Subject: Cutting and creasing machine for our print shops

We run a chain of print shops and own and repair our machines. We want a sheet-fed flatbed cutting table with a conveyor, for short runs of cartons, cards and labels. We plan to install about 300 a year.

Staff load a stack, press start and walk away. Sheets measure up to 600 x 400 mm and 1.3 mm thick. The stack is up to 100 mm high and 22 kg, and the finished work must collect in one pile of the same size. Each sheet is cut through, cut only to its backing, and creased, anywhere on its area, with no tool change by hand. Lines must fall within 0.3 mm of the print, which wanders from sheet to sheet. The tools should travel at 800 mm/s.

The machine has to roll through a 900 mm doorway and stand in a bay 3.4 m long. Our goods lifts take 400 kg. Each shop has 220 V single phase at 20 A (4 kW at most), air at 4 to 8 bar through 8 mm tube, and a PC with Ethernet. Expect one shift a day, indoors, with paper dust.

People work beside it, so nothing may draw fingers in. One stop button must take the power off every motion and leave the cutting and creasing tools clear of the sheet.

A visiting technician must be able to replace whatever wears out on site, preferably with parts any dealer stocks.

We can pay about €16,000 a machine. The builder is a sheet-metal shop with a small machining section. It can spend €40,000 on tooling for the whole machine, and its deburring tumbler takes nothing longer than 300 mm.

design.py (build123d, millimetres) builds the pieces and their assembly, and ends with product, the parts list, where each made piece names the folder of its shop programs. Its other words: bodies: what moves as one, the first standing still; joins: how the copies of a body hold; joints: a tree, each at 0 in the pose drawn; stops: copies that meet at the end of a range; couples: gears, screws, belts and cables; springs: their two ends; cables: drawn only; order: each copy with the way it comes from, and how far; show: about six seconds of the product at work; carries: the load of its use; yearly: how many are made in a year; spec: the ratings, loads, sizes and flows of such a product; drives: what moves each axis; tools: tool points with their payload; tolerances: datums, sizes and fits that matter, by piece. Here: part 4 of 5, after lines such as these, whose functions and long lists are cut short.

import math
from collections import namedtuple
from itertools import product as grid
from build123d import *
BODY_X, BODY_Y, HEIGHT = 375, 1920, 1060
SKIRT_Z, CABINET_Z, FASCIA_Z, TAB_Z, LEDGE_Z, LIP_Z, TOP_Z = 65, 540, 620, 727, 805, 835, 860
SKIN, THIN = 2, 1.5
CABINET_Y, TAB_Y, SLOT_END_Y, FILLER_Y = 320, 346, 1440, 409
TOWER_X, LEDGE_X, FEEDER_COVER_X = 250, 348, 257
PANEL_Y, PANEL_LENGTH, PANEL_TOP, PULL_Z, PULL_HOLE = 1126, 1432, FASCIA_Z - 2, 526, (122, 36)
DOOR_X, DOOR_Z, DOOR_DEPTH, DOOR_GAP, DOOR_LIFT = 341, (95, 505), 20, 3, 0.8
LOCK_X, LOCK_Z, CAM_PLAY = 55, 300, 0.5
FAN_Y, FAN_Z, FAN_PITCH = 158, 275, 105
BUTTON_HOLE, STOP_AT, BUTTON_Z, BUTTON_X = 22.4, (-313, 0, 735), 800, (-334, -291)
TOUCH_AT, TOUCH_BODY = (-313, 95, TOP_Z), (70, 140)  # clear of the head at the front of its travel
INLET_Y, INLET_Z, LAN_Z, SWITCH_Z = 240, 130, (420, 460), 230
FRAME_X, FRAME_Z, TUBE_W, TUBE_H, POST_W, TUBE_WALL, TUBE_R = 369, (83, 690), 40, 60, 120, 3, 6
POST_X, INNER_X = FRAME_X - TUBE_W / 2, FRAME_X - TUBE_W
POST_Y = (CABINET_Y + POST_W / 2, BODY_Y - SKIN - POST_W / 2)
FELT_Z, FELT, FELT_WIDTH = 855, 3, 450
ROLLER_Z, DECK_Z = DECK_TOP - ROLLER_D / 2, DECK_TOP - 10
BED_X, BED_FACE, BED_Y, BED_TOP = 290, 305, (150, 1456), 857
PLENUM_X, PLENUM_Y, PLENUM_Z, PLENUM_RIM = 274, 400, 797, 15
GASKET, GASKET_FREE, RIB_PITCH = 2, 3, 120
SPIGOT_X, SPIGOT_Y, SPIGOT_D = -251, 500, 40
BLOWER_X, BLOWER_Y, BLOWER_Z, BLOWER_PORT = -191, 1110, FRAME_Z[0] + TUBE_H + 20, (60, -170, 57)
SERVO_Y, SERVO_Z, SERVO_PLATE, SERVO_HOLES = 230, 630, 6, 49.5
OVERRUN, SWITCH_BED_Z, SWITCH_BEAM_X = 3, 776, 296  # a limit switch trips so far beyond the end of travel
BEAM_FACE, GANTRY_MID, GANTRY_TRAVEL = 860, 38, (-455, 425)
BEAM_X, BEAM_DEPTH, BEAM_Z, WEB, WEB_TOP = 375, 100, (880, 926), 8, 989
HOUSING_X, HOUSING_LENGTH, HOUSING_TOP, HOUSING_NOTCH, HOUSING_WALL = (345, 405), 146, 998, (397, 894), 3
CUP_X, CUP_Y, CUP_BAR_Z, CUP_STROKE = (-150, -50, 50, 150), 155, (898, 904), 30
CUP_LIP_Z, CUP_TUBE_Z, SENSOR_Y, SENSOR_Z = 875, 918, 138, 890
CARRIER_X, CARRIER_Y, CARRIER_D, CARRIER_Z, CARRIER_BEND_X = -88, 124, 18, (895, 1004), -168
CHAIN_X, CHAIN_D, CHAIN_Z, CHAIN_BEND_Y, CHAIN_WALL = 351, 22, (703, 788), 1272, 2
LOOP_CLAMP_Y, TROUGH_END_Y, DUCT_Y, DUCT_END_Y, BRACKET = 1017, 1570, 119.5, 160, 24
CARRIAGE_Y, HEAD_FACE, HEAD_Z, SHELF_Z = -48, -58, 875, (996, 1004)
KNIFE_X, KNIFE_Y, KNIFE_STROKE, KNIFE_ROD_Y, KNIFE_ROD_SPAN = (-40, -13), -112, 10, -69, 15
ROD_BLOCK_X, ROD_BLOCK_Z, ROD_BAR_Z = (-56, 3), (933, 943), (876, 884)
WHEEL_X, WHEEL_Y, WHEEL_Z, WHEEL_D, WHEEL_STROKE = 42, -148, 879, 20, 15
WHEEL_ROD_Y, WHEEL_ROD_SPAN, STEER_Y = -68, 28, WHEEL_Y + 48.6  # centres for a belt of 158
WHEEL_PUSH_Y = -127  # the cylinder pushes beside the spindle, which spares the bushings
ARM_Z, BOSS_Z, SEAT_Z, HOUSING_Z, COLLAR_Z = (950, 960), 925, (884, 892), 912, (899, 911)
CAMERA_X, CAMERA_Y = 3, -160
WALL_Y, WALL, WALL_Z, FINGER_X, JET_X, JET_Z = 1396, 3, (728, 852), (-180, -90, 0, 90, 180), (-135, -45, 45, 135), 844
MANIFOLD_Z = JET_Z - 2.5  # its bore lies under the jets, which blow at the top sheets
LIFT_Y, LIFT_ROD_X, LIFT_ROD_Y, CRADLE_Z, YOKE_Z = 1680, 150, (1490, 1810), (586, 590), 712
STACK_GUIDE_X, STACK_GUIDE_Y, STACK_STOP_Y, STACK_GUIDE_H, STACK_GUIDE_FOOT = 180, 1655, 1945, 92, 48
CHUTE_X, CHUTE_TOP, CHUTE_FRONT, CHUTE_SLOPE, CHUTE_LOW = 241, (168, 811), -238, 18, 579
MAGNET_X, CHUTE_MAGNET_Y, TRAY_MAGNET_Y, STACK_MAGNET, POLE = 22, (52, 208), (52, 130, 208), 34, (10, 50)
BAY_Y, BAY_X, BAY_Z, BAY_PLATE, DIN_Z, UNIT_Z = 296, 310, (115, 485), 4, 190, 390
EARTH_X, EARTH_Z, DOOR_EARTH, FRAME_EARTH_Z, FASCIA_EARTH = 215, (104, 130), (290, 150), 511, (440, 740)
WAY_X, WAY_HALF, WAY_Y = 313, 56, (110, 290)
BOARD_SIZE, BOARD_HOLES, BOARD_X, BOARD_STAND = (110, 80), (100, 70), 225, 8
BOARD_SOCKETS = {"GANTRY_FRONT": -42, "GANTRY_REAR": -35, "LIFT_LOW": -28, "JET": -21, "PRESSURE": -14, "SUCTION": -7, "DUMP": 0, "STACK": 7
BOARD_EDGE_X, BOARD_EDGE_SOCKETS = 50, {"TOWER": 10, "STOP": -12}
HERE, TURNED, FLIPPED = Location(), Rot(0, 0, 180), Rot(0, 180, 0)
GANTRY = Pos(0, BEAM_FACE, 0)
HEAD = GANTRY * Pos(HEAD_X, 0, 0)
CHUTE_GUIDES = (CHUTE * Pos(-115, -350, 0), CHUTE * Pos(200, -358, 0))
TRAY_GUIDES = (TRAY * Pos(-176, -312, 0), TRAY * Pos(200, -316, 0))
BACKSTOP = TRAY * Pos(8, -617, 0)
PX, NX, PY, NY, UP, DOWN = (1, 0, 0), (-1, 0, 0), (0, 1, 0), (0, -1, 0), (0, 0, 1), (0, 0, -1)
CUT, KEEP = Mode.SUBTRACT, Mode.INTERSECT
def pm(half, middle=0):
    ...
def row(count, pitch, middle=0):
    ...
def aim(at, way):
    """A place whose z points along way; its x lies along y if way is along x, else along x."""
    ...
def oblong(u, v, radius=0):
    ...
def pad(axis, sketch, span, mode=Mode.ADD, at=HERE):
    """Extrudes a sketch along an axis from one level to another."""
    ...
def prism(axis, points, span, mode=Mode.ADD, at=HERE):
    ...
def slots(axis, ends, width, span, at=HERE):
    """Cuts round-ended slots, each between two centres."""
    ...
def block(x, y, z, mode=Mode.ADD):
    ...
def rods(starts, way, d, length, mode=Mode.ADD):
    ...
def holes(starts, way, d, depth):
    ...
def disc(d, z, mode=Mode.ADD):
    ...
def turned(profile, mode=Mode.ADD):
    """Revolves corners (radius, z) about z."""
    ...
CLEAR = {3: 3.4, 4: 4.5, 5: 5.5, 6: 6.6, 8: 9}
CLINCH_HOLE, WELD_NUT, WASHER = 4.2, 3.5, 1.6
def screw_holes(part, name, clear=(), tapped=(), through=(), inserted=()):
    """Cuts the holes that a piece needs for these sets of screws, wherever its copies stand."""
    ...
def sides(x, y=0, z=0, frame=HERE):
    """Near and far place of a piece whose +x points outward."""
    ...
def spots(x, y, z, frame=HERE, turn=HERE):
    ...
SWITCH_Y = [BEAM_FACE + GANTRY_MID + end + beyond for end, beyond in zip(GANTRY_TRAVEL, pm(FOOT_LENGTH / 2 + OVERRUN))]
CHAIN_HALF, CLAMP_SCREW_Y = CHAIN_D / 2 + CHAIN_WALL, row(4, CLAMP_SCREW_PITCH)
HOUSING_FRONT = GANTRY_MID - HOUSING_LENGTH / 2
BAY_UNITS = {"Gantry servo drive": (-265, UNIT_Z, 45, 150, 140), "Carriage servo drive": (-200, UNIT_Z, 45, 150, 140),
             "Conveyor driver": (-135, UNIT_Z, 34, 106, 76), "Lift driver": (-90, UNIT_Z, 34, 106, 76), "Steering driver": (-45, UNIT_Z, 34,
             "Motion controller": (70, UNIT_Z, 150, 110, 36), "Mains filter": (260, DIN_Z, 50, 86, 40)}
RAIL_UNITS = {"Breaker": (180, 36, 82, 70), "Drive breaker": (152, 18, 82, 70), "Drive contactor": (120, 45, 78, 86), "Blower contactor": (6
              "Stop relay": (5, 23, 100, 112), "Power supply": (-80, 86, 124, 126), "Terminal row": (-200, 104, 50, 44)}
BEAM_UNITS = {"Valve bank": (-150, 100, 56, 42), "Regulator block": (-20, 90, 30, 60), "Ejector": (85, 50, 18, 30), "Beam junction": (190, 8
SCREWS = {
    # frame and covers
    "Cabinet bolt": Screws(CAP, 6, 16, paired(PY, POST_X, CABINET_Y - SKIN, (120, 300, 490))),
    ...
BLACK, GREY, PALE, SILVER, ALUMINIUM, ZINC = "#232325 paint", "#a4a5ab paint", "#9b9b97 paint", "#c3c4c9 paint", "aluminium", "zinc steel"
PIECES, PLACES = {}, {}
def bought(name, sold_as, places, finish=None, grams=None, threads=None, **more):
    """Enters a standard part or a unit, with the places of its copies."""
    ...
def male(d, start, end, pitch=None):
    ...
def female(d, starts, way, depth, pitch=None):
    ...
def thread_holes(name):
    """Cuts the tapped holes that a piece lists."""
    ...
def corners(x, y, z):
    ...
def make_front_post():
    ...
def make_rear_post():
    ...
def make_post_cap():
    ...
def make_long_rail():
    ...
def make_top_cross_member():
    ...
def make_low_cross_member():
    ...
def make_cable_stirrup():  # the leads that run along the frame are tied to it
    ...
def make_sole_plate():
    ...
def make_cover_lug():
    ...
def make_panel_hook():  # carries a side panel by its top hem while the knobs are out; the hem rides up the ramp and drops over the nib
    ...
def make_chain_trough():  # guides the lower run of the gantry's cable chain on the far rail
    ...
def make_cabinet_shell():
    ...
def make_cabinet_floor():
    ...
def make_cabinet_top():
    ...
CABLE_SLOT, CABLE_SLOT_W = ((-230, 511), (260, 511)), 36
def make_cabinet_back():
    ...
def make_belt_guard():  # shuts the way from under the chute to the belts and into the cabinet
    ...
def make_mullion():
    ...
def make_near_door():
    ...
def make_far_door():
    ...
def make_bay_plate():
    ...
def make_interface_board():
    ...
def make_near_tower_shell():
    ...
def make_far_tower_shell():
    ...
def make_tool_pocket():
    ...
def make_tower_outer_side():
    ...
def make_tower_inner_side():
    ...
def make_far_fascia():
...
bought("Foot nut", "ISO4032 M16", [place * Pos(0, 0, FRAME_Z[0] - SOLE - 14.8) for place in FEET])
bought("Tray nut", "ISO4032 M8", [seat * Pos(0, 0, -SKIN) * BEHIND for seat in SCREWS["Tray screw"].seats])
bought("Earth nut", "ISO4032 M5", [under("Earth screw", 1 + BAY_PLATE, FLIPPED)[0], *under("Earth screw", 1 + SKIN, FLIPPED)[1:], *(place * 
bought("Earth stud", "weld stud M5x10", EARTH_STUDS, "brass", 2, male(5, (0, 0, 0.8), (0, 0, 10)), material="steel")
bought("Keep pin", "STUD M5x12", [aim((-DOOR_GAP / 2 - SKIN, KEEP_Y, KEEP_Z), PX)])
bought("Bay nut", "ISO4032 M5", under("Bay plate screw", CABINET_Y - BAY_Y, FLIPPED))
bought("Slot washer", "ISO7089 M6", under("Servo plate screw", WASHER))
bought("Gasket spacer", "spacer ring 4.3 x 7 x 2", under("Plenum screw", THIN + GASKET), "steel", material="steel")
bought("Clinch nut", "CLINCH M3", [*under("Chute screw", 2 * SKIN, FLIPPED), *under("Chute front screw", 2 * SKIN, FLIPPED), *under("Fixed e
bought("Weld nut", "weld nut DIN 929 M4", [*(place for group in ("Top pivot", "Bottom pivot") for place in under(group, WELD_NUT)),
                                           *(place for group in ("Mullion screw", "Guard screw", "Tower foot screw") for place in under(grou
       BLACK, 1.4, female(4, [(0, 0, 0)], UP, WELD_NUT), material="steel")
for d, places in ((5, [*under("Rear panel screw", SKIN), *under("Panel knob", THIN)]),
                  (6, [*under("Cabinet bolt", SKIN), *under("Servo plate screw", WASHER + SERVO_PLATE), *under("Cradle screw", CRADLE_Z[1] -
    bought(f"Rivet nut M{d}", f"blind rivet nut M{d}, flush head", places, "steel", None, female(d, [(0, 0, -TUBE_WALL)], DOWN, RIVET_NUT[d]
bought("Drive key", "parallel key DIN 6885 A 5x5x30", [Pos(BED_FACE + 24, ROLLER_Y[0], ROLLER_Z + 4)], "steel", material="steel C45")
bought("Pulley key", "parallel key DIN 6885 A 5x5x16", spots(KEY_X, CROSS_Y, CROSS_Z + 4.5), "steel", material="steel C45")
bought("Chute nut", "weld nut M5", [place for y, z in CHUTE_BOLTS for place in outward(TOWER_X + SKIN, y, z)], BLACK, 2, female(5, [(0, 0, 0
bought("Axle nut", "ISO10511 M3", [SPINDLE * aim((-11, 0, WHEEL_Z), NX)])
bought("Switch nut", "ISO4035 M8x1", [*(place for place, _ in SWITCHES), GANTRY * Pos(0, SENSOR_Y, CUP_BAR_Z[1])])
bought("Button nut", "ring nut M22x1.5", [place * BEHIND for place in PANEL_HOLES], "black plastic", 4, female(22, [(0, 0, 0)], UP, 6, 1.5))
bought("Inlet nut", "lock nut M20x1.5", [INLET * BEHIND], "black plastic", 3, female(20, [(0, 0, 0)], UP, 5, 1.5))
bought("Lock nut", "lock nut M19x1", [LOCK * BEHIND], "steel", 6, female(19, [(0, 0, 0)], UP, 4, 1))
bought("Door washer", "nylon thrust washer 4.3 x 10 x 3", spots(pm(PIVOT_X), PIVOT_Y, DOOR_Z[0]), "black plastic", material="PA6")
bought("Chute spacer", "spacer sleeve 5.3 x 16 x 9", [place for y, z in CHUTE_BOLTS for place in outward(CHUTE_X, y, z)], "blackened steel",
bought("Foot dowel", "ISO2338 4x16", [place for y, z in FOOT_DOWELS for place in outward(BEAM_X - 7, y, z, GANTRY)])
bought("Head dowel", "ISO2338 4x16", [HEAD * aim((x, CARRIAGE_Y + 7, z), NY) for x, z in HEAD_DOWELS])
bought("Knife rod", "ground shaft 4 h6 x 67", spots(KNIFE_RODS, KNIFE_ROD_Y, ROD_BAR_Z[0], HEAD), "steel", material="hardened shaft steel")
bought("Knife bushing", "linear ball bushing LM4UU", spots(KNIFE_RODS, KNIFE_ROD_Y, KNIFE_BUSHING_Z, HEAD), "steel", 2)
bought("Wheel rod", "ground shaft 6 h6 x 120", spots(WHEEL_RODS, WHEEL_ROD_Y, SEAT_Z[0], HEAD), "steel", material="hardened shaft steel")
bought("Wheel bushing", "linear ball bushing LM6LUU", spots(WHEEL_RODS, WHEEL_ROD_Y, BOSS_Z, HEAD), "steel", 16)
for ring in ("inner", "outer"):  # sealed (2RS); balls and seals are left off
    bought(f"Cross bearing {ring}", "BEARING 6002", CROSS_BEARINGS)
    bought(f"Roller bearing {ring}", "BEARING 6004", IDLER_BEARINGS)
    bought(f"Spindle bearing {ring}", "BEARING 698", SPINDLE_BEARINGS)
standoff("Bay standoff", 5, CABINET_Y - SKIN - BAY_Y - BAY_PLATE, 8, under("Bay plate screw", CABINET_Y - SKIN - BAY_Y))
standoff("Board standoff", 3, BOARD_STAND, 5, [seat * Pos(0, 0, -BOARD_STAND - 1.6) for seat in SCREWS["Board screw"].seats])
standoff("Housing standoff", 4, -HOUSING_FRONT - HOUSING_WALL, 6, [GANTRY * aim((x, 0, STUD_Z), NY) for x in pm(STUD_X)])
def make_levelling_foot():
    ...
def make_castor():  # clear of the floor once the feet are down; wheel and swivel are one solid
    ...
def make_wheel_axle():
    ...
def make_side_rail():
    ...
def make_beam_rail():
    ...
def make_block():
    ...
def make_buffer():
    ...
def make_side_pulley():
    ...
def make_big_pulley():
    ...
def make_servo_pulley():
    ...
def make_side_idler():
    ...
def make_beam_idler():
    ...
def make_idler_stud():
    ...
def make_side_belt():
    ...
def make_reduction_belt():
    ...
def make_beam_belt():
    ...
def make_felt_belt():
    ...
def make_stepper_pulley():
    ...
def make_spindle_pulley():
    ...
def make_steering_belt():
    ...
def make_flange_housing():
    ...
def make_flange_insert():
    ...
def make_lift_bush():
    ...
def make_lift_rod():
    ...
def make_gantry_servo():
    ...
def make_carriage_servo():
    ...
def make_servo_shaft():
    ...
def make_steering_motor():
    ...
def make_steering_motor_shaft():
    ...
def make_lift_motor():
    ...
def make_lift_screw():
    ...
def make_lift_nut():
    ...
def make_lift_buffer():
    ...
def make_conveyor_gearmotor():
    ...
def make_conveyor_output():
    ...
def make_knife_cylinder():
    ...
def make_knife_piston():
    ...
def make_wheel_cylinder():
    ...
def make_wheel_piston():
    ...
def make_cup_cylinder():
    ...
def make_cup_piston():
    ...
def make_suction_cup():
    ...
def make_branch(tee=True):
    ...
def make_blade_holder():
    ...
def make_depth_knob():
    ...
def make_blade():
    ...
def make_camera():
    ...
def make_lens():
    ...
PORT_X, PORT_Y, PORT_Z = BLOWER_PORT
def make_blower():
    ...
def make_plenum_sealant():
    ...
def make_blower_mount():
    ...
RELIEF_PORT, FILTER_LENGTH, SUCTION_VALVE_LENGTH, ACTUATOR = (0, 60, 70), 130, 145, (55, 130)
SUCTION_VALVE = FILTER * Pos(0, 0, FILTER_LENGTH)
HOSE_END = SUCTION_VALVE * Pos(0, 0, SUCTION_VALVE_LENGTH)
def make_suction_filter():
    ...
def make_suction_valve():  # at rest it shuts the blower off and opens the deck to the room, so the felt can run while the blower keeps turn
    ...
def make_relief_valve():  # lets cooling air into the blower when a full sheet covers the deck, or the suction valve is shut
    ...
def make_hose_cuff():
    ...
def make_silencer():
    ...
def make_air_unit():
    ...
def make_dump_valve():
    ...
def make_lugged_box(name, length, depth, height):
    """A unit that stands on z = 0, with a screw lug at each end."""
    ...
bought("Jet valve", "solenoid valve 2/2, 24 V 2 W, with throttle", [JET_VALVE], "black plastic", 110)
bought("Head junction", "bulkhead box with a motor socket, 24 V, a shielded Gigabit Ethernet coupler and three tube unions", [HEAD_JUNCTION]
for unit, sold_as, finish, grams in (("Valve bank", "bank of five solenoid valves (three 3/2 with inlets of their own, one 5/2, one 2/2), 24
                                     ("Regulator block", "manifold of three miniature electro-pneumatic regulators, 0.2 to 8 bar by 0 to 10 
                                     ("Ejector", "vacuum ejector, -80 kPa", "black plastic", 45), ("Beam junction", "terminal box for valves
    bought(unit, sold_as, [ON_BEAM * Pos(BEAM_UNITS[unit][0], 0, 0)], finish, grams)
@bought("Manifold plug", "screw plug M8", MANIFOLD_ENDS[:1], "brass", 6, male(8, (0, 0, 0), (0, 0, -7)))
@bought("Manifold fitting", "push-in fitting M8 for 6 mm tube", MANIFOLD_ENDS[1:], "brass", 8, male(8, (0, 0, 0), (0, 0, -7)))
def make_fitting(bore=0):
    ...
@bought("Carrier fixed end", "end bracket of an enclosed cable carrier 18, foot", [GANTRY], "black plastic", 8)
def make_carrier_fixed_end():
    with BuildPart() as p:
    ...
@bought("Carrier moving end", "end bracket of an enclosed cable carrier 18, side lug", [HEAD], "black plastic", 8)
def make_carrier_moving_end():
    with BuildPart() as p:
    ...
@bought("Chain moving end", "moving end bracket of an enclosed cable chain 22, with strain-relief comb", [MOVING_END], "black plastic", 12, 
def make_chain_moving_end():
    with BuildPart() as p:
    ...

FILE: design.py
def make_rail_unit(name):
    _, width, height, depth = RAIL_UNITS[name]
    with BuildPart() as p:
        prism("x", [(-3, -height / 2), (-3, height / 2), (-0.7 * depth, height / 2), (-0.7 * depth, 22), (-depth, 22), (-depth, -22), (-0.7 * depth, -22), (-0.7 * depth, -height / 2)], pm(width / 2))
        block(pm(width / 2), (-7.5, -6.5), pm(17.5), CUT)  # snaps on a TS35 rail
        block(pm(width / 2), (-7.5, -3), pm(16.9), CUT)
    return p.part


for unit, sold_as, finish, grams in (
        ("Gantry servo drive", "servo drive 220 V 400 W, 8.4 A peak", "#d9d9d4 plastic", 950), ("Carriage servo drive", "servo drive 220 V 400 W, 8.4 A peak", "#d9d9d4 plastic", 950),
        ("Conveyor driver", "stepper driver 24 V 4.2 A", "black plastic", 280), ("Lift driver", "stepper driver 24 V 4.2 A", "black plastic", 280),
        ("Steering driver", "closed-loop stepper driver 24 V 2 A", "black plastic", 250), ("Motion controller", "DSP motion controller, five axes, three 0 to 10 V outputs, Ethernet, serial port, 24 V 12 W", "#2b4a7a paint", 600),
        ("Mains filter", "mains filter 250 V 20 A", "zinc steel", 350)):
    bought(unit, sold_as, [Pos(BAY_UNITS[unit][0], BAY_Y, BAY_UNITS[unit][1])], finish, grams)
for unit, sold_as, finish, grams in (
        ("Breaker", "circuit breaker 2-pole C20", "white plastic", 240), ("Drive breaker", "circuit breaker 1-pole and neutral C10", "white plastic", 110),
        ("Drive contactor", "contactor 12 A, coil 24 V", "#55585c plastic", 480),
        ("Blower contactor", "contactor 12 A with overload relay, coil 24 V", "#55585c plastic", 520), ("Stop relay", "safety relay 24 V, two channels, with reset input and signal contact", "#e3c21c plastic", 200),
        ("Power supply", "power supply 220 V to 24 V 20 A, with fuse", "zinc steel", 1500), ("Terminal row", "terminal blocks 4 mm2 for 24 V, with a fuse for each outgoing lead", "#9a9da0 plastic", 220)):
    bought(unit, sold_as, [Pos(RAIL_UNITS[unit][0], BAY_Y, DIN_Z)], finish, grams)


@bought("Top-hat rail", "top-hat rail TS35 x 7.5 x 500", [Pos(0, BAY_Y, DIN_Z)], ZINC, material="steel")
def make_top_hat_rail():
    with BuildPart() as p:
        prism("x", [(0, -13.5), (0, 13.5), (-6.5, 13.5), (-6.5, 17.5), (-7.5, 17.5), (-7.5, 12.5), (-1, 12.5), (-1, -12.5), (-7.5, -12.5), (-7.5, -17.5), (-6.5, -17.5), (-6.5, -13.5)], (-278, 222))
        screw_holes(p, "Top-hat rail", ["Top-hat screw"])
    return p.part


@bought("Fan", "fan 120 x 38, 24 V 5 W", [aim((SKIN - BODY_X, FAN_Y, FAN_Z), PX)], "black plastic", 300, female(4, corners(pm(FAN_PITCH / 2), pm(FAN_PITCH / 2), 0), UP, 12))
def make_fan():  # frame and rotor are one solid
    with BuildPart() as p:
        prism("z", oblong(pm(60), pm(60), 6), (0, 38))
        disc(114, (0, 38), CUT)
        disc(46, (3, 38))
        with PolarLocations(0, 2, 45, 180), Locations((0, 0, 36)):
            Box(116, 5, 4)
        with PolarLocations(38, 7), Locations(Pos(0, 0, 17) * Rot(40, 0, 0)):
            Box(33, 26, 1.5)
        thread_holes("Fan")
    return p.part


@bought("Fan guard", "wire fan guard 120", [aim((-BODY_X, FAN_Y, FAN_Z), NX)], "chrome", 40)
def make_fan_guard():
    eyes = corners(pm(FAN_PITCH / 2), pm(FAN_PITCH / 2), 0)
    with BuildPart() as p:
        with PolarLocations(0, 2, 45, 180), Locations((0, 0, 0.75)):
            Box(FAN_PITCH * math.sqrt(2), 3, 1.5)
        rods(eyes, UP, 10, 1.5)
        disc(24, (1, 2.6))
        for radius in row(5, 9, 38):
            turned(oblong(pm(1, radius), (1, 3), 0.8))
        holes(eyes, UP, CLEAR[4], 1.5)
    return p.part


BUTTON_THREAD = male(22, (0, 0, 0), (0, 0, -14), 1.5)
STOP, START, HALT = "emergency stop 22 mm, head 40, two NC contacts, 24 V", "push button 22 mm, green, two NO contacts, 24 V", "push button 22 mm, red, NC, 24 V"


def panel_body(front):
    """What stands in a 22 mm hole; front is the outline before the panel."""
    with BuildPart() as p:
        turned([(0, -42), (10, -42), (10, -14), (11, -14), (11, 0), *front])
    return p.part


@bought("Stop collar", STOP, PANEL_HOLES[:1], "#e8c018 plastic", 45, BUTTON_THREAD)
def make_stop_collar():
    return panel_body([(27, 0), (27, 1.5), (19, 1.5), (18, 20, 2), (0, 20)])


@bought("Stop button", STOP, PANEL_HOLES[:1], "#d42a28 plastic", 20)
def make_stop_button():
    with BuildPart() as p:
        turned([(0, 20), (13, 20), (13, 27), (20, 29), (20, 46, 4), (0, 49)])
        with PolarLocations(21, 12), Locations((0, 0, 37)):
            Cylinder(2, 18, mode=CUT)
    return p.part


@bought("Start bezel", START, PANEL_HOLES[1:2], "chrome", 25, BUTTON_THREAD)
@bought("Halt bezel", HALT, PANEL_HOLES[2:3], "chrome", 25, BUTTON_THREAD)
def make_button_bezel():
    return panel_body([(15, 0), (15, 7, 1.5), (11, 7), (11, 3), (0, 3)])


@bought("Start button", START, PANEL_HOLES[1:2], "#1c8a5c plastic", 2)
@bought("Halt button", HALT, PANEL_HOLES[2:3], "#c42430 plastic", 2)
def make_button_cap():
    with BuildPart() as p:
        disc(21.9, (3, 7.5))
    return p.part


@bought("Main switch", "rotary main switch 2-pole, 250 V 25 A", PANEL_HOLES[3:4], "#d42a28 plastic", 90, BUTTON_THREAD)
def make_main_switch():
    with BuildPart() as p:
        add(panel_body([(24, 0), (24, 6), (14, 6), (14, 12), (0, 12)]))
        prism("z", oblong(pm(4), pm(19), 3), (12, 24))
    return p.part


@bought("Network socket", "panel socket RJ45", PANEL_HOLES[4:], "black plastic", 20, BUTTON_THREAD)
def make_network_socket():
    with BuildPart() as p:
        add(panel_body([(14, 0), (14, 4), (0, 4)]))
        block(pm(6), pm(4.2), (-10, 4), CUT)
    return p.part


@bought("Mains inlet", "mains inlet, twist-lock, three pins, 250 V 20 A", [INLET], "#2b4a9a plastic", 22, male(20, (0, 0, 0), (0, 0, -10), 1.5))
def make_mains_inlet():
    with BuildPart() as p:
        turned([(0, -24), (8, -24), (8, -10), (10, -10), (10, 0), (16, 0), (16, 3), (13, 3), (13, 14), (11, 14), (11, 2), (0, 2)])
        with PolarLocations(5.5, 3), Locations((0, 0, 7)):
            Cylinder(1.5, 10)
    return p.part


@bought("Earth lug", "ring terminal M5 with serrated face, for the earth wire", EARTH_LUGS, "brass", material="brass")
def make_earth_lug():
    with BuildPart() as p:
        disc(10, (0, 1))
        block((-12, 0), pm(2.5), (0, 1))
        block((-18, -10), pm(2.5), (0, 5))
        disc(5.3, (0, 1), CUT)
    return p.part


@bought("Earth bar", "earth bar, 6 ways", [Pos(EARTH_X, CABINET_Y - SKIN, EARTH_Z[0])], "brass", material="brass")
def make_earth_bar():
    with BuildPart() as p:
        block(pm(35), (-10, 0), pm(5))
        block(pm(52), (-1, 0), pm(5))
        screw_holes(p, "Earth bar", ["Earth screw"])
    return p.part


@bought("Loop clamp", "fixed end bracket of an enclosed cable chain 22, with strain-relief comb", [Pos(INNER_X, LOOP_CLAMP_Y, FRAME_Z[1])], "black plastic", material="PA6")
def make_loop_clamp():  # holds the gantry's chain and its lines on the far rail
    middle, top = CHAIN_X - INNER_X, 2 * CHAIN_HALF
    with BuildPart() as p:
        prism("y", [(-4, -26), (0, -26), (0, 0), (middle + CHAIN_HALF, 0), (middle + CHAIN_HALF, top, 2), (-4, top, 3)], pm(15))
        holes([(middle, -15, CHAIN_HALF)], PY, CHAIN_D + 0.4, 30)
        screw_holes(p, "Loop clamp", ["Loop clamp screw"])
    return p.part


@bought("Way grommet", "rubber edge grommet 112 x 180", spots(pm(WAY_X), sum(WAY_Y) / 2, CABINET_Z), "black rubber", material="rubber EPDM")
def make_way_grommet():
    with BuildPart() as p:
        for grow, span, mode in ((3, (0, 1.5), Mode.ADD), (0, (-SKIN - 1, 0), Mode.ADD), (-1.5, (-SKIN - 1, 1.5), CUT)):
            prism("z", oblong(pm(WAY_HALF + grow), pm((WAY_Y[1] - WAY_Y[0]) / 2 + grow), 12 + grow), span, mode)
    return p.part


@bought("Slot grommet", "rubber edge grommet 526 x 36", [Pos(0, CABINET_Y, 0)], "black rubber", material="rubber EPDM")
def make_slot_grommet():
    middle = [sum(c) / 2 for c in zip(*CABLE_SLOT)]
    with BuildPart() as p:
        for grow, span in ((8, (0, 1.5)), (0, (-SKIN - 1, 0))):
            with BuildSketch(mode=Mode.PRIVATE) as outline:
                SlotCenterPoint(middle, CABLE_SLOT[1], CABLE_SLOT_W + grow)
            pad("y", outline.sketch, span)
        slots("y", [CABLE_SLOT], CABLE_SLOT_W - 3, (-SKIN - 1, 1.5))
    return p.part


@bought("Touch panel", "touch panel 5 inch, 24 V 4 W", [Pos(TOUCH_AT)], "#3a3c40 plastic", 320, female(3, corners(pm(28), pm(76), 0), UP, 5))
def make_touch_panel():
    with BuildPart() as p:
        prism("z", oblong(pm(44), pm(83), 4), (0, 7))
        block(pm(32), pm(58), (6.4, 7), CUT)
        prism("z", oblong(pm(TOUCH_BODY[0] / 2), pm(TOUCH_BODY[1] / 2), 2), (-17, 0))
        thread_holes("Touch panel")
    return p.part


@bought("Tower terminal", "terminal strip, 12 ways, 24 V", [Pos(STOP_AT[0], SKIN, 662)], "#9a9da0 plastic", 60, female(4, corners(pm(22), 0, 0), PY, 8))
def make_tower_terminal():
    with BuildPart() as p:
        block(pm(36), (0, 20), pm(14))
        thread_holes("Tower terminal")
    return p.part


@bought("Stack sensor", "photoelectric sensor M8x1, background suppression at 45 mm, 24 V", [GANTRY * Pos(0, SENSOR_Y, SENSOR_Z)], "chrome", 9, male(8, (0, 0, 0), (0, 0, 24), 1))
@bought("Limit switch", "inductive switch M8x1, 3 mm on all metals, NPN, 24 V", [place * Pos(0, 0, -reach) for place, reach in SWITCHES], "chrome", 9, male(8, (0, 0, 0), (0, 0, 24), 1))
def make_sensor():  # each limit switch is set 1.5 from its target
    with BuildPart() as p:
        disc(8, (0, 24))
    return p.part


# ---------------------------------------------------------------- fittings

@bought("Lock body", "cam lock 19", [LOCK], "chrome", 30, male(19, (0, 0, 0), (0, 0, -16), 1))
def make_lock_body():
    with BuildPart() as p:
        turned([(6.04, -20), (9, -20), (9, -16), (9.5, -16), (9.5, 0), (14, 0), (13, 5, 1), (6.04, 5)])
    return p.part


CAM_Z = -DOOR_DEPTH - SKIN - CAM_PLAY


@bought("Lock plug", "cam lock 19", [LOCK], "chrome", 18, female(4, [(0, 0, CAM_Z - 1.9)], UP, 10))
def make_lock_plug():
    with BuildPart() as p:
        turned([(0, CAM_Z), (8, CAM_Z), (8, -20.05), (6, -20.05), (6, 4.5), (0, 4.5)])
        block(pm(3.5), pm(3.5), (CAM_Z - 1.9, CAM_Z))
        block(pm(0.8), pm(3.5), (-4, 4.5), CUT)
        thread_holes("Lock plug")
    return p.part


@bought("Lock cam", "cam 45 for a cam lock", [LOCK], ZINC, material="steel")
def make_lock_cam():
    with BuildPart() as p:
        prism("z", oblong((-47, 9), pm(8), 5), (CAM_Z - 2, CAM_Z))
        block(pm(3.52), pm(3.52), (CAM_Z - 2, CAM_Z), CUT)
    return p.part


@bought("Door catch", "magnetic catch 30 N", [Pos(-12, DOOR_DEPTH, 400)], "white plastic", 15, female(3, corners(0, 0, pm(12)), NY, 8))
def make_door_catch():
    with BuildPart() as p:
        block(pm(5), (SKIN - DOOR_DEPTH, 0), pm(18))
        thread_holes("Door catch")
    return p.part


@bought("Recessed pull", "snap-in recessed pull 136 x 48", sides(FRAME_X + THIN, PANEL_Y, PULL_Z), "#b4b4b0 plastic", 22, material="ABS")
def make_recessed_pull():
    y, z = PULL_HOLE[0] / 2 - 0.1, PULL_HOLE[1] / 2 - 0.1
    with BuildPart() as p:
        prism("x", oblong(pm(68), pm(24), 2), (0, 2))
        prism("x", oblong(pm(y), pm(z), 2), (-16, 0))
        prism("y", [(-THIN, -z - 0.6), (-THIN, z + 0.6), (-6, z), (-6, -z)], pm(12))
        prism("x", oblong(pm(y - 1.5), pm(z - 1.5), 1), (-14.5, 0), CUT)
        prism("x", oblong(pm(52), pm(12), 2), (0, 2), CUT)
    return p.part


MAGNETS = [*(frame * Pos(side * MAGNET_X, y, THIN) for frames, ys in ((CHUTE_GUIDES, CHUTE_MAGNET_Y), (TRAY_GUIDES, TRAY_MAGNET_Y)) for side, frame in zip((-1, 1), frames) for y in ys),
           *spots(pm(STACK_GUIDE_X + STACK_MAGNET), STACK_GUIDE_Y, FELT_Z + THIN), Pos(0, STACK_STOP_Y + STACK_MAGNET, FELT_Z + THIN) * Rot(0, 0, 90)]


@bought("Guide magnet", "cased bar magnet 58 x 15 x 6", MAGNETS, GREY, 32)
def make_guide_magnet():
    with BuildPart() as p:
        prism("z", oblong(pm(7.5), pm(29), 3), (0, 6))
        prism("z", oblong(pm(POLE[0] / 2), pm(POLE[1] / 2), 2), (-THIN, 0))
        rods(corners(0, pm(15), 6), UP, 4, 0.8)
    return p.part


@bought("Backstop pad", "rubber-bonded ferrite magnet 94 x 56 x 2", [BACKSTOP], "black rubber", 38)
def make_backstop_pad():
    with BuildPart() as p:
        block(pm(47), (9, 65), (0, 2))
    return p.part



def cable(d, finish, *stretches):
    """Each stretch is a body and the corners of the way on it, rounded to a little over three diameters. From one stretch to the next the cable hangs free."""
    through = []
    for body, way in stretches:
        frame = {"gantry": GANTRY, "cups": GANTRY, "carriage": HEAD, "wheel lift": HEAD}.get(body, HERE)
        points = [frame.position + Vector(point) for point in way]
        ways = [(b - a).normalized() for a, b in zip(points, points[1:])]
        run = [(points[0], ways[0])]
        for corner, before, after in zip(points[1:], ways, ways[1:]):
            tangent = 3.3 * d * math.tan(math.radians(before.get_angle(after)) / 2)
            run += [(corner - before * tangent, before), (corner + after * tangent, after)][:1 if before == after else 2]
        through += [[body, [round(c, 1) for c in point], [round(c, 3) for c in heading]] for point, heading in run + [(points[-1], ways[-1])]]
    return {"d": d, "finish": finish, "through": through}


def fixed(d, finish, *way, on="frame"):
    return cable(d, finish, (on, way))


def link(d, finish, start, end, y):
    """A lead that stands out from the front of one unit in the bay and goes back into another."""
    return fixed(d, finish, start, (start[0], y, start[2]), (end[0], y, end[2]), end)


def riser(d, finish, start, end, z):
    """A lead from the top of one unit to the underside of another."""
    return fixed(d, finish, start, (*start[:2], z), (*end[:2], z), end)


def bowed(line, body, apex):
    """Adds the middle of the half turn that a line makes from one body to the next."""
    turn = next(k for k, point in enumerate(line["through"]) if point[0] != body)
    line["through"].insert(turn, [body, [round(c, 1) for c in apex], list(UP)])
    return line


def spliced(first, second):
    return {**first, "through": first["through"] + second["through"][1:]}


def loop(d, finish, aside=0, out=0, supply=(), end=()):
    """A line through the gantry's chain, so far aside from its middle and toward the outside of its bend: from a supply on the frame, and up the cable post to its end."""
    x, y, low, high = CHAIN_X + aside, DUCT_Y + out, CHAIN_Z[0] - out, CHAIN_Z[1] + out
    start = supply(x, 268 + out, low) if supply else [(x, LOOP_CLAMP_Y + 15, low)]
    rest = [(x, y, high), *end(x, y)] if supply else [(x, DUCT_END_Y + BRACKET, high)]
    line = cable(d, finish, ("frame", [*start, (x, CHAIN_BEND_Y, low)]), ("gantry", [(x, CHAIN_BEND_Y - BEAM_FACE, high), *rest]))
    return bowed(line, "frame", (x, CHAIN_BEND_Y + (high - low) / 2, (low + high) / 2))


def from_bay(level, *way):
    return lambda x, y, low: [*way, (*way[-1][:2], level), (x, y, level), (x, y, low)]


def to_junction(inlet, level):
    return lambda x, y: [(x, y, level), (310, y, level), (inlet, y, 945), (inlet, 72, 945)]


def to_servo(inlet, level):
    return lambda x, y: [(x, y, 902), (inlet, y, level), (inlet, 93, level)]


def carried(d, finish, aside=0, inward=0, feed=(), turn_x=0, outlet=()):
    """A line through the carrier, so far aside from its middle and toward the inside of its bend: from a feed on the beam to an outlet (x, z) on the head's junction."""
    y, low, high = CARRIER_Y + aside, CARRIER_Z[0] + inward, CARRIER_Z[1] - inward
    start = [*feed, (feed[-1][0], y, low)] if feed else [(CARRIER_X + 12, y, low)]
    end = [(turn_x, y, high), (outlet[0], 55, outlet[1])] if feed else [(12, y, high)]
    line = cable(d, finish, ("gantry", [*start, (CARRIER_BEND_X, y, low)]), ("carriage", [(-12, y, high), *end]))
    return bowed(line, "gantry", (CARRIER_BEND_X - (high - low) / 2, BEAM_FACE + y, (low + high) / 2))


def tool_tube(k, aside, inward, drop_x):
    """The tube of the k-th tool, from its valve to the head."""
    x, y, z = -144 + 12 * k, CARRIER_Y + aside, 958 - 8 * k
    return carried(4, TUBE, aside, inward, [(x, 78, z), (x, y, z), (drop_x, y, z)], 26 + 4 * k, (4 + 12 * k, 1026))


def door_earth(side, word, lane, way):
    """From a door's stud, round its hinge with slack, to the earth bar."""
    x, z = side * (DOOR_EARTH[0] + 18), DOOR_EARTH[1]
    return cable(3, EARTH, (f"{word} door", [(x, 5.3, z), (side * 320, 5.3, z), (side * 320, 30, z)]),
                 ("frame", [(side * 320, 120, EARTH_Z[0]), (side * 320, lane, EARTH_Z[0]), (way, lane, EARTH_Z[0]), (way, BAR_FACE, EARTH_Z[0])]))


def signal(socket, *way):
    """A sensor's or valve's lead, from the interface board through the cabinet's back. None stands for the socket's x."""
    x = BOARD_X + BOARD_SOCKETS[socket]
    return fixed(4, CONTROL, (x, 280, 428), (x, 280, 515), (x, way[0][1], 515), *((x if p[0] is None else p[0], *p[1:]) for p in way))


def board_edge(socket):
    return (BOARD_X + BOARD_EDGE_X, 280, UNIT_Z + BOARD_EDGE_SOCKETS[socket])


POWER, CONTROL, DATA, TUBE, EARTH = "black rubber", "#77797c plastic", "#5a4a8a plastic", "#3b7fc4 plastic", "#9fb82a plastic"
BAR_FACE = CABINET_Y - SKIN - 10
_, PILOT_Y, PILOT_Z = (SUCTION_VALVE * Pos(0, ACTUATOR[1], ACTUATOR[0])).position

CABLES = [
    # mains
    fixed(10, POWER, (BODY_X - 24, INLET_Y, INLET_Z), (298, INLET_Y, INLET_Z), (298, INLET_Y, SWITCH_Z), (333, INLET_Y, SWITCH_Z)),
    link(8, POWER, (345, 234, 222), (180, 247, 222), 180), link(8, POWER, (180, 247, 158), (260, 256, 158), 195), link(8, POWER, (260, 256, 203), (152, 226, 203), 150),
    link(6, POWER, (152, 247, 158), (110, 236, 158), 200), link(8, POWER, (260, 256, 177), (60, 236, 158), 135), link(8, POWER, (50, 210, 200), (-80, 170, 200), 130),
    riser(6, POWER, (110, 260, 229), (-189, 260, 315), 285), riser(6, POWER, (130, 245, 229), (-254, 245, 315), 272),
    fixed(8, POWER, (75, 283, 229), (75, 283, 290), (157, 283, 290), (157, 283, 503), (157, BLOWER_Y - 40, 503), (BLOWER_X, BLOWER_Y - 40, 503), (BLOWER_X, BLOWER_Y - 40, BLOWER_Z + 300)),
    # earth
    fixed(3, EARTH, (BODY_X - 24, INLET_Y + 5, INLET_Z - 5), (212, INLET_Y + 5, INLET_Z - 5), (212, 268, EARTH_Z[0]), (212, BAR_FACE, EARTH_Z[0])),
    fixed(3, EARTH, (EARTH_X - 18, BAY_Y - 3, EARTH_Z[1]), (176, BAY_Y - 3, EARTH_Z[1]), (176, 270, EARTH_Z[1]), (188, 270, EARTH_Z[0]), (188, BAR_FACE, EARTH_Z[0])),
    fixed(3, EARTH, (245, 311, EARTH_Z[0] + 5), (245, 307, FRAME_EARTH_Z), (245, 335, FRAME_EARTH_Z), (INNER_X - 3.3, 335, FRAME_EARTH_Z), (INNER_X - 3.3, POST_Y[0] - 18, FRAME_EARTH_Z)),
    fixed(3, EARTH, (BODY_X - 5.3, FASCIA_EARTH[0] - 18, FASCIA_EARTH[1]), (BODY_X - 5.3, 405, FASCIA_EARTH[1]), (364, 385, FASCIA_EARTH[1]), (364, 274, FASCIA_EARTH[1]),
          (364, 274, 180), (364, 294, EARTH_Z[0]), (236, 294, EARTH_Z[0]), (236, BAR_FACE, EARTH_Z[0])),
    door_earth(-1, "near", 255, 200), door_earth(1, "far", 282, 224),
    # 24 V
    link(6, POWER, (-100, 208, 150), (-170, 252, 175), 145), link(5, POWER, (-160, 252, 185), (135, 210, 185), 112), link(4, CONTROL, (-180, 252, 205), (5, 184, 205), 100),
    link(4, CONTROL, (5, 184, 175), (120, 210, 175), 160), link(4, CONTROL, (5, 218, 225), (60, 236, 222), 190),
    riser(4, POWER, (-155, 280, 215), (20, 280, 335), 305), riser(4, POWER, (-165, 272, 215), (185, 280, 352), 320), riser(4, POWER, (136, 226, 212), (195, 280, 352), 328),
    riser(4, CONTROL, (50, 270, 229), (263, 280, 352), 312),
    *(riser(5, POWER, (x, 226, 212), (BAY_UNITS[name][0] + 10, 226, 337), z) for name, x, z in (("Conveyor driver", 104, 296), ("Lift driver", 112, 303), ("Steering driver", 120, 310))),
    fixed(4, POWER, (-240, 252, 190), (-240, 200, 190), (-354, 200, 190), (-354, 200, FAN_Z - 60)),
    # controller
    *(link(4, DATA, (10 + 8 * k, 260, 350 + 8 * k), (BAY_UNITS[name][0] + 10, BAY_Y - BAY_UNITS[name][4] - 10, 350 + 8 * k), BAY_Y - BAY_UNITS[name][4] - 35)
      for k, name in enumerate(list(BAY_UNITS)[:5])),
    link(6, CONTROL, (130, 260, UNIT_Z), (177, 277, UNIT_Z), 235), link(4, CONTROL, (10, 184, 190), board_edge("STOP"), 142),
    fixed(6, DATA, (333, INLET_Y, LAN_Z[0]), (305, INLET_Y, LAN_Z[0]), (280, 215, LAN_Z[0]), (120, 215, LAN_Z[0]), (120, 260, LAN_Z[0])),
    # near tower
    fixed(7, CONTROL, (-230, 275, 215), (-230, 275, 245), (-315, 275, 245), (-315, 275, 480), (-315, 130, 480), (-315, 130, 662), (-315, 22, 662)),
    fixed(4, CONTROL, (-302, 22, 670), (-302, 65, 670), (STOP_AT[0], 65, STOP_AT[2]), (STOP_AT[0], 42, STOP_AT[2])),
    *(fixed(4, CONTROL, (x, 22, 670), (x, 65, 670), (x, 65, BUTTON_Z), (x, 42, BUTTON_Z)) for x in BUTTON_X), fixed(5, DATA, (-325, 22, 654), (-325, 110, 654), (-325, 110, TOP_Z - 17)),
    # from it: the stop button's two channels and the reset, the green and red buttons, and the touch panel's data
    fixed(5, CONTROL, (-281, 22, 662), (-281, 118, 662), (-281, 118, 262), (5, 118, 262), (5, 240, 262), (5, 240, 240)),
    fixed(4, CONTROL, (-292, 22, 654), (-292, 122, 654), (-292, 122, 500), (board_edge("TOWER")[0], 122, 500), (board_edge("TOWER")[0], 122, board_edge("TOWER")[2]), board_edge("TOWER")),
    fixed(5, DATA, (-303, 135, TOP_Z - 17), (-303, 135, 490), (70, 135, 490), (70, 135, 420), (70, 260, 420)),
    # motors on the frame
    fixed(7, POWER, (-276, 218, 465), (-276, 218, SERVO_Z - 30)), fixed(6, DATA, (-276, 240, 465), (-276, 240, SERVO_Z - 30)),
    fixed(6, POWER, (-126, 210, 420), (-126, 185, 420), (-126, 185, 480), (320, 185, 480), (320, 185, ROLLER_Z - 135)),
    fixed(6, POWER, (-79, 284, 443), (-79, 284, 520), (-79, LIFT_Y, 520), (-28.5, LIFT_Y, 520)),
    # switches and the valves on the frame
    signal("GANTRY_FRONT", (None, SWITCH_Y[0], 600), (-262, SWITCH_Y[0], 600), (-262, SWITCH_Y[0], SWITCH_BED_Z), (7.5 - BED_X, SWITCH_Y[0], SWITCH_BED_Z)),
    signal("GANTRY_REAR", (None, 1365, 600), (-262, 1365, 600), (-262, 1365, 730), (-262, SWITCH_Y[1], SWITCH_BED_Z), (7.5 - BED_X, SWITCH_Y[1], SWITCH_BED_Z)),
    signal("LIFT_LOW", (0, LOW_SWITCH_Y, 515), (0, LOW_SWITCH_Y, CRADLE_Z[0] - 9.5)), signal("JET", (None, 1551, 610), (145, 1551, 610)),
    signal("PRESSURE", (None, 1840, 430), (None, 1868, 430)),
    signal("STACK", (None, 1361, 600), (260, 1361, 600), (260, 1361, TABLE_SWITCH[1]), (None, 1361, TABLE_SWITCH[1]), (None, WALL_Y - 21.5, TABLE_SWITCH[1])),  # beside the tail roller
    signal("SUCTION", (None, PILOT_Y - 12, 450), (SPIGOT_X, PILOT_Y - 12, 450), (SPIGOT_X, PILOT_Y - 12, PILOT_Z)), signal("DUMP", (265, 1820, 515), (265, 1894, 515), (265, 1894, 488)),
    # air and suction
    fixed(6, TUBE, (230, 1892, 440), (245, 1892, 440)),
    fixed(6, TUBE, (255, 1872, 445), (255, 1610, 445), (255, 1610, 615), (120, 1610, 615), (120, 1573, 615)),
    fixed(6, TUBE, (120, 1547, 615), (120, 1450, 615), (215, 1450, 615), (215, 1450, 708), (215, 1385, 708), (215, 1385, MANIFOLD_Z), (MANIFOLD_HALF + 8, 1385, MANIFOLD_Z)),
    fixed(4, TUBE, (275, 1872, 430), (275, 1580, 430), (245, 1460, 505), (245, PILOT_Y + 12, 505), (245, PILOT_Y + 12, 440), (SPIGOT_X, PILOT_Y + 12, 440), (SPIGOT_X, PILOT_Y + 12, PILOT_Z)),
    fixed(44, "#55585c plastic", (SPIGOT_X, SPIGOT_Y, PLENUM_Z - 70), (SPIGOT_X, SPIGOT_Y, BLOWER_Z + PORT_Z), tuple(HOSE_END.position)),
    # the gantry's chain, closed and of radius 42.5, which is drawn round
    loop(CHAIN_D, "black plastic"),
    # in it, all made for chains: the carriage servo's motor and encoder, valves and switches, regulators and stack sensor, steering motor, air, and the camera's own Ethernet
    loop(6, POWER, -5, 2.9, from_bay(526, (-211, 274, 465)), to_servo(337, 955)), loop(5, DATA, -5, -2.9, from_bay(519, (-189, 265, 465)), to_servo(337, 943)),
    loop(5, CONTROL, 0, 5.8, from_bay(505, (BOARD_X + BOARD_SOCKETS["BEAM"], 280, 428)), to_junction(170, 964)), loop(4, DATA, 0, -5.8, from_bay(505, (100, 263, 445)), to_junction(210, 964)),
    loop(5, POWER, 5, 2.9, from_bay(498, (-34, 270, 443)), to_junction(190, 972)),
    loop(6, TUBE, 5, -2.9, lambda x, y, low: [(285, 1892, 440), (312, 1892, 440), (312, 1892, 560), (312, 800, 560), (312, 800, 716), (x, 850, 716), (x, 950, low)],
         lambda x, y: [(x, y, 972), (300, y, 972), (240, 112, 962), (50, 112, 953), (50, 60, 953), (25, 60, 953)]),
    spliced(loop(5, DATA, 0, 0, from_bay(512, (333, INLET_Y, LAN_Z[1]), (310, INLET_Y, LAN_Z[1])), lambda x, y: [(x, y, 964), (120, y, 964), (60, 129.5, 935), (20, 129.5, 935)]),
            carried(5, DATA, 5.5, -2.5, [(20, 129.5, 935), (-44, 129.5, 935)], 44, (32, 1014))),
    # on the beam
    fixed(6, TUBE, (-65, 60, 955), (-100, 60, 955), on="gantry"), fixed(4, CONTROL, (150, 34, 947), (135, 34, 947), (115, 27, 947), (-100, 27, 947), on="gantry"),
    fixed(4, CONTROL, (175, 40, 954), (175, 40, 974), (25, 40, 974), on="gantry"),

    fixed(4, CONTROL, (230, 62, 937), (BEAM_SWITCHES[1][0], 62, 937), (BEAM_SWITCHES[1][0], 23.5, 937), on="gantry"),
    fixed(4, CONTROL, (160, 28, 937), (160, 13, 937), (-250, 13, 937), (-250, 45, 937), (BEAM_SWITCHES[0][0], 45, 937), (BEAM_SWITCHES[0][0], 23.5, 937), on="gantry"),
    fixed(4, TUBE, (-100, 73, 935), (85, 73, 935), (85, 59, 935), on="gantry"), *(fixed(4, TUBE, (-100, 73, z), (0, 73, z), (0, BEAM_DEPTH, z), on="gantry") for z in (945, 957)),
    *(fixed(4, TUBE, (-65, 40, z), (-100, 40, z), on="gantry") for z in (940, 951, 962)),
    cable(4, TUBE, ("gantry", [(100, 59, 935), (100, 120, 935), (150, 120, 935)]), ("cups", [(CUP_X[-1] + 50, CUP_Y, CUP_TUBE_Z), (CUP_X[-1] + 13, CUP_Y, CUP_TUBE_Z)])),
    *(fixed(4, TUBE, (a + 13, CUP_Y, CUP_TUBE_Z), (b - 13, CUP_Y, CUP_TUBE_Z), on="cups") for a, b in zip(CUP_X, CUP_X[1:])),
    cable(4, CONTROL, ("cups", [(0, SENSOR_Y, SENSOR_Z + 24), (0, SENSOR_Y, SENSOR_Z + 32)]), ("gantry", [(90, SENSOR_Y, 908), (222, SENSOR_Y, 908), (222, 108, 908), (222, 108, 936), (222, 72, 936)])),
    # the carrier, a closed chain that is drawn round
    carried(CARRIER_D, "black plastic"),
    # in it, beside the camera's Ethernet: a tube for each tool, the steering motor's lead, and 24 V for the camera and its light
    tool_tube(0, -5.5, -1, -48), tool_tube(1, -3, 3.8, -54), tool_tube(2, 2, 4.2, -58),
    carried(5, CONTROL, 0, -2.5, [(150, 60, 945), (125, 60, 945), (115, 86, 945), (60, 86, 945), (60, 124, 945), (-44, 124, 945)], 38, (16, 1014)),
    carried(3, POWER, 6.2, 2.6, [(156, 72, 948), (156, 135, 948), (-57, 135, 948)], 52, (36, 1026)),
    # on the head
    *(fixed(4, TUBE, (x + 4, 5, 1020), (x, -100, 1020), (x, -100, 975), (x, KNIFE_ROD_Y - 6, 975), on="carriage") for x in KNIFE_X),
    fixed(4, TUBE, (35, 5, 1025), (35, WHEEL_PUSH_Y + 14.5, 1025), on="carriage"),
    fixed(5, DATA, (CAMERA_X, 5, 1029), (CAMERA_X, CAMERA_Y, 1029), (CAMERA_X, CAMERA_Y, SHELF_Z[1] + 4), on="carriage"),
    cable(4, POWER, ("carriage", [(10, 5, 1016), (10, -92, 1016), (10, -92, 995)]), ("wheel lift", [(6, STEER_Y - 8, 950), (6, STEER_Y - 8, 932), (WHEEL_X - 21, STEER_Y - 8, 932)])),
]


def placed(name, piece):
    return [place * piece for place in PLACES[name]]


def screws(name):
    return placed(name, make_screw(*SCREWS[name][:3]))


if __name__ == "__main__":
    assembly = Compound(children=[
        *placed("Front post", make_front_post()),  # Front post
        *placed("Rear post", make_rear_post()),  # Rear post
        *placed("Post cap", make_post_cap()),  # Post cap
        *placed("Long rail", make_long_rail()),  # Long rail
        *placed("Top cross member", make_top_cross_member()),  # Top cross member
        *placed("Low cross member", make_low_cross_member()),  # Low cross member
        *placed("Cable stirrup", make_cable_stirrup()),  # Cable stirrup
        *placed("Sole plate", make_sole_plate()),  # Sole plate
        *placed("Cover lug", make_cover_lug()),  # Cover lug
        *placed("Panel hook", make_panel_hook()),  # Panel hook
        *placed("Chain trough", make_chain_trough()),  # Chain trough
        *placed("Cabinet shell", make_cabinet_shell()),  # Cabinet shell
        *placed("Cabinet floor", make_cabinet_floor()),  # Cabinet floor
        *placed("Cabinet top", make_cabinet_top()),  # Cabinet top
        *placed("Cabinet back", make_cabinet_back()),  # Cabinet back
        *placed("Belt guard", make_belt_guard()),  # Belt guard
        *placed("Mullion", make_mullion()),  # Mullion
        *placed("Near door", make_near_door()),  # Near door
        *placed("Far door", make_far_door()),  # Far door
        *placed("Bay plate", make_bay_plate()),  # Bay plate
        *placed("Interface board", make_interface_board()),  # Interface board
        *placed("Near tower shell", make_near_tower_shell()),  # Near tower shell
        *placed("Far tower shell", make_far_tower_shell()),  # Far tower shell
        *placed("Tool pocket", make_tool_pocket()),  # Tool pocket
        *placed("Tower outer side", make_tower_outer_side()),  # Tower outer side
        *placed("Tower inner side", make_tower_inner_side()),  # Tower inner side
        *placed("Far fascia", make_far_fascia()),  # Far fascia
        *placed("Near fascia", make_near_fascia()),  # Near fascia
        *placed("Feeder cover", make_feeder_cover()),  # Feeder cover
        *placed("Name panel", make_name_panel()),  # Name panel
        *placed("Side panel", make_side_panel()),  # Side panel
        *placed("Filler strip", make_filler_strip()),  # Filler strip
        *placed("Rear panel", make_rear_panel()),  # Rear panel
        *placed("Rail cover", make_rail_cover()),  # Rail cover
        *placed("Near bed side", make_near_bed_side()),  # Near bed side
        *placed("Far bed side", make_far_bed_side()),  # Far bed side
        *placed("Deck", make_deck()),  # Deck
        *placed("Plenum", make_plenum()),  # Plenum
        *placed("Plenum rib", make_plenum_rib()),  # Plenum rib
        *placed("Plenum gasket", make_plenum_gasket()),  # Plenum gasket
        *placed("Hose spigot", make_hose_spigot()),  # Hose spigot
        *placed("Roller tube", make_roller_tube()),  # Roller tube
        *placed("Drive hub", make_drive_hub()),  # Drive hub
        *placed("Idler hub", make_idler_hub()),  # Idler hub
        *placed("Drive shaft", make_drive_shaft()),  # Drive shaft
        *placed("Idler axle", make_idler_axle()),  # Idler axle
        *placed("Axle sleeve", make_axle_sleeve()),  # Axle sleeve
        *placed("Take-up block", make_take_up_block()),  # Take-up block
        *placed("Cross shaft", make_cross_shaft()),  # Cross shaft
        *placed("Nip guard", make_nip_guard()),  # Nip guard
        *placed("Servo plate", make_servo_plate()),  # Servo plate
        *placed("Gantry foot", make_gantry_foot()),  # Gantry foot
        *placed("Foot shim", make_foot_shim()),  # Foot shim
        *placed("Belt clamp", make_belt_clamp()),  # Belt clamp
        *placed("Belt tug", make_belt_tug()),  # Belt tug
        *placed("End plate", make_end_plate()),  # End plate
        *placed("Beam", make_beam()),  # Beam
        *placed("Beam cap", make_beam_cap()),  # Beam cap
        *placed("Far end housing", make_far_end_housing()),  # Far end housing
        *placed("Near end housing", make_near_end_housing()),  # Near end housing
        *placed("Carrier tray", make_carrier_tray()),  # Carrier tray
        *placed("Cable post", make_cable_post()),  # Cable post
        *placed("Cup bar", make_cup_bar()),  # Cup bar
        *placed("Carriage", make_carriage()),  # Carriage
        *placed("Head plate", make_head_plate()),  # Head plate
        *placed("Head shelf", make_head_shelf()),  # Head shelf
        *placed("Rod block", make_rod_block()),  # Rod block
        *placed("Rod bar", make_rod_bar()),  # Rod bar
        *placed("Knife slide", make_knife_slide()),  # Knife slide
        *placed("Far knife clamp", make_far_knife_clamp()),  # Far knife clamp
        *placed("Near knife clamp", make_near_knife_clamp()),  # Near knife clamp
        *placed("Thumbscrew", make_thumbscrew()),  # Thumbscrew
        *placed("Spring seat", make_spring_seat()),  # Spring seat
        *placed("Wheel spring", make_wheel_spring()),  # Wheel spring
        *placed("Wheel arm", make_wheel_arm()),  # Wheel arm
        *placed("Spindle housing", make_spindle_housing()),  # Spindle housing
        *placed("Spindle", make_spindle()),  # Spindle
        *placed("Spindle spacer", make_spindle_spacer()),  # Spindle spacer
        *placed("Wheel fork", make_wheel_fork()),  # Wheel fork
        *placed("Creasing wheel", make_creasing_wheel()),  # Creasing wheel
        *placed("Head cover", make_head_cover()),  # Head cover
        *placed("Head lid", make_head_lid()),  # Head lid
        *placed("Feeder wall", make_feeder_wall()),  # Feeder wall
        *placed("Air manifold", make_air_manifold()),  # Air manifold
        *placed("Separator finger", make_separator_finger()),  # Separator finger
        *placed("Lift cradle", make_lift_cradle()),  # Lift cradle
        *placed("Lift table", make_lift_table()),  # Lift table
        *placed("Lift dog", make_lift_dog()),  # Lift dog
        *placed("Lift apron", make_lift_apron()),  # Lift apron
        *placed("Lift yoke", make_lift_yoke()),  # Lift yoke
        *placed("Stack guide", make_stack_guide()),  # Stack guide
        *placed("Stack stop", make_stack_stop()),  # Stack stop
        *placed("Chute", make_chute()),  # Chute
        *placed("Far chute cheek", make_far_chute_cheek()),  # Far chute cheek
        *placed("Near chute cheek", make_near_chute_cheek()),  # Near chute cheek
        *placed("Tray", make_tray()),  # Tray
        *placed("Chute guide base", make_chute_guide_base()),  # Chute guide base
        *placed("Tray guide base", make_tray_guide_base()),  # Tray guide base
        *placed("Near chute guide", make_near_chute_guide()),  # Near chute guide
        *placed("Far chute guide", make_far_chute_guide()),  # Far chute guide
        *placed("Near tray guide", make_near_tray_guide()),  # Near tray guide
        *placed("Far tray guide", make_far_tray_guide()),  # Far tray guide
        *placed("Backstop", make_backstop()),  # Backstop
        *placed("Foot nut", make_nut(16, 24, 14.8)),  # Foot nut
        *placed("Tray nut", make_nut(8, 13, 6.8)),  # Tray nut
        *placed("Earth nut", make_nut(5, 8, 4.7)),  # Earth nut
        *placed("Earth stud", make_stud(10, flange=0.8)),  # Earth stud
        *placed("Keep pin", make_stud(12)),  # Keep pin
        *placed("Bay nut", make_nut(5, 8, 4.7)),  # Bay nut
        *placed("Slot washer", make_ring(6.4, 12, WASHER)),  # Slot washer
        *placed("Gasket spacer", make_ring(4.3, 7, GASKET)),  # Gasket spacer
        *placed("Clinch nut", make_clinch_nut()),  # Clinch nut
        *placed("Weld nut", make_nut(4, 9, WELD_NUT)),  # Weld nut
        *placed("Rivet nut M5", make_rivet_nut(5)),  # Rivet nut M5
        *placed("Rivet nut M6", make_rivet_nut(6)),  # Rivet nut M6
        *placed("Drive key", make_key(30)),  # Drive key
        *placed("Pulley key", make_key(16)),  # Pulley key
        *placed("Chute nut", make_nut(5, 10, 4)),  # Chute nut
        *placed("Axle nut", make_nut(3, 5.5, 4)),  # Axle nut
        *placed("Switch nut", make_nut(8, 13, 4)),  # Switch nut
        *placed("Button nut", make_nut(22, 27, 6)),  # Button nut
        *placed("Inlet nut", make_nut(20, 26, 5)),  # Inlet nut
        *placed("Lock nut", make_nut(19, 22, 4)),  # Lock nut
        *placed("Door washer", make_ring(4.3, 10, DOOR_GAP)),  # Door washer
        *placed("Chute spacer", make_ring(5.3, 16, TOWER_X - CHUTE_X)),  # Chute spacer
        *placed("Foot dowel", make_pin(DOWEL_D, 16)),  # Foot dowel
        *placed("Head dowel", make_pin(DOWEL_D, 16)),  # Head dowel
        *placed("Knife rod", make_pin(4, ROD_BLOCK_Z[1] - ROD_BAR_Z[0])),  # Knife rod
        *placed("Knife bushing", make_ring(4.04, 8, 12)),  # Knife bushing
        *placed("Wheel rod", make_pin(6, SHELF_Z[1] - SEAT_Z[0])),  # Wheel rod
        *placed("Wheel bushing", make_ring(6.04, 12, 35)),  # Wheel bushing
        *placed("Cross bearing inner", make_ring(15, 20.4, 9)),  # Cross bearing inner
        *placed("Roller bearing inner", make_ring(20, 27, 12)),  # Roller bearing inner
        *placed("Spindle bearing inner", make_ring(8, 11.5, 6)),  # Spindle bearing inner
        *placed("Cross bearing outer", make_ring(20.5, 32, 9)),  # Cross bearing outer
        *placed("Roller bearing outer", make_ring(27.1, 42, 12)),  # Roller bearing outer
        *placed("Spindle bearing outer", make_ring(11.6, 19, 6)),  # Spindle bearing outer
        *placed("Bay standoff", make_standoff(5, 8, CABINET_Y - SKIN - BAY_Y - BAY_PLATE, 8)),  # Bay standoff
        *placed("Board standoff", make_standoff(3, 5.5, BOARD_STAND, 5)),  # Board standoff
        *placed("Housing standoff", make_standoff(4, 7, -HOUSING_FRONT - HOUSING_WALL, 6)),  # Housing standoff
        *placed("Levelling foot", make_levelling_foot()),  # Levelling foot
        *placed("Castor", make_castor()),  # Castor
        *placed("Wheel axle", make_wheel_axle()),  # Wheel axle
        *placed("Side rail", make_side_rail()),  # Side rail
        *placed("Beam rail", make_beam_rail()),  # Beam rail
        *placed("Side block", make_block()),  # Side block
        *placed("Beam block", make_block()),  # Beam block
        *placed("Buffer", make_buffer()),  # Buffer
        *placed("Side pulley", make_side_pulley()),  # Side pulley
        *placed("Big pulley", make_big_pulley()),  # Big pulley
        *placed("Servo pulley", make_servo_pulley()),  # Servo pulley
        *placed("Side idler", make_side_idler()),  # Side idler
        *placed("Beam idler", make_beam_idler()),  # Beam idler
        *placed("Side idler stud", make_idler_stud()),  # Side idler stud
        *placed("Beam idler stud", make_idler_stud()),  # Beam idler stud
        *placed("Side belt", make_side_belt()),  # Side belt
        *placed("Reduction belt", make_reduction_belt()),  # Reduction belt
        *placed("Beam belt", make_beam_belt()),  # Beam belt
        *placed("Felt belt", make_felt_belt()),  # Felt belt
        *placed("Stepper pulley", make_stepper_pulley()),  # Stepper pulley
        *placed("Spindle pulley", make_spindle_pulley()),  # Spindle pulley
        *placed("Steering belt", make_steering_belt()),  # Steering belt
        *placed("Flange housing", make_flange_housing()),  # Flange housing
        *placed("Flange insert", make_flange_insert()),  # Flange insert
        *placed("Lift bush", make_lift_bush()),  # Lift bush
        *placed("Lift rod", make_lift_rod()),  # Lift rod
        *placed("Gantry servo", make_gantry_servo()),  # Gantry servo
        *placed("Carriage servo", make_carriage_servo()),  # Carriage servo
        *placed("Gantry servo shaft", make_servo_shaft()),  # Gantry servo shaft
        *placed("Carriage servo shaft", make_servo_shaft()),  # Carriage servo shaft
        *placed("Steering motor", make_steering_motor()),  # Steering motor
        *placed("Steering motor shaft", make_steering_motor_shaft()),  # Steering motor shaft
        *placed("Lift motor", make_lift_motor()),  # Lift motor
        *placed("Lift screw", make_lift_screw()),  # Lift screw
        *placed("Lift nut", make_lift_nut()),  # Lift nut
        *placed("Lift buffer", make_lift_buffer()),  # Lift buffer
        *placed("Conveyor gearmotor", make_conveyor_gearmotor()),  # Conveyor gearmotor
        *placed("Conveyor output", make_conveyor_output()),  # Conveyor output
        *placed("Knife cylinder", make_knife_cylinder()),  # Knife cylinder
        *placed("Knife piston", make_knife_piston()),  # Knife piston
        *placed("Wheel cylinder", make_wheel_cylinder()),  # Wheel cylinder
        *placed("Wheel piston", make_wheel_piston()),  # Wheel piston
        *placed("Cup cylinder", make_cup_cylinder()),  # Cup cylinder
        *placed("Cup piston", make_cup_piston()),  # Cup piston
        *placed("Suction cup", make_suction_cup()),  # Suction cup
        *placed("Cup elbow", make_branch(tee=False)),  # Cup elbow
        *placed("Cup tee", make_branch()),  # Cup tee
        *placed("Blade holder", make_blade_holder()),  # Blade holder
        *placed("Depth knob", make_depth_knob()),  # Depth knob
        *placed("Blade", make_blade()),  # Blade
        *placed("Camera", make_camera()),  # Camera
        *placed("Lens", make_lens()),  # Lens
        *placed("Blower", make_blower()),  # Blower
        *placed("Plenum sealant", make_plenum_sealant()),  # Plenum sealant
        *placed("Blower mount", make_blower_mount()),  # Blower mount
        *placed("Suction filter", make_suction_filter()),  # Suction filter
        *placed("Suction valve", make_suction_valve()),  # Suction valve
        *placed("Relief valve", make_relief_valve()),  # Relief valve
        *placed("Hose cuff", make_hose_cuff()),  # Hose cuff
        *placed("Silencer", make_silencer()),  # Silencer
        *placed("Air unit", make_air_unit()),  # Air unit
        *placed("Dump valve", make_dump_valve()),  # Dump valve
        *placed("Jet valve", make_lugged_box("Jet valve", 50, 26, 36)),  # Jet valve
        *placed("Head junction", make_lugged_box("Head junction", 80, 50, 30)),  # Head junction
        *placed("Valve bank", make_lugged_box("Valve bank", *BEAM_UNITS["Valve bank"][1:])),  # Valve bank
        *placed("Regulator block", make_lugged_box("Regulator block", *BEAM_UNITS["Regulator block"][1:])),  # Regulator block
        *placed("Ejector", make_lugged_box("Ejector", *BEAM_UNITS["Ejector"][1:])),  # Ejector
        *placed("Beam junction", make_lugged_box("Beam junction", *BEAM_UNITS["Beam junction"][1:])),  # Beam junction
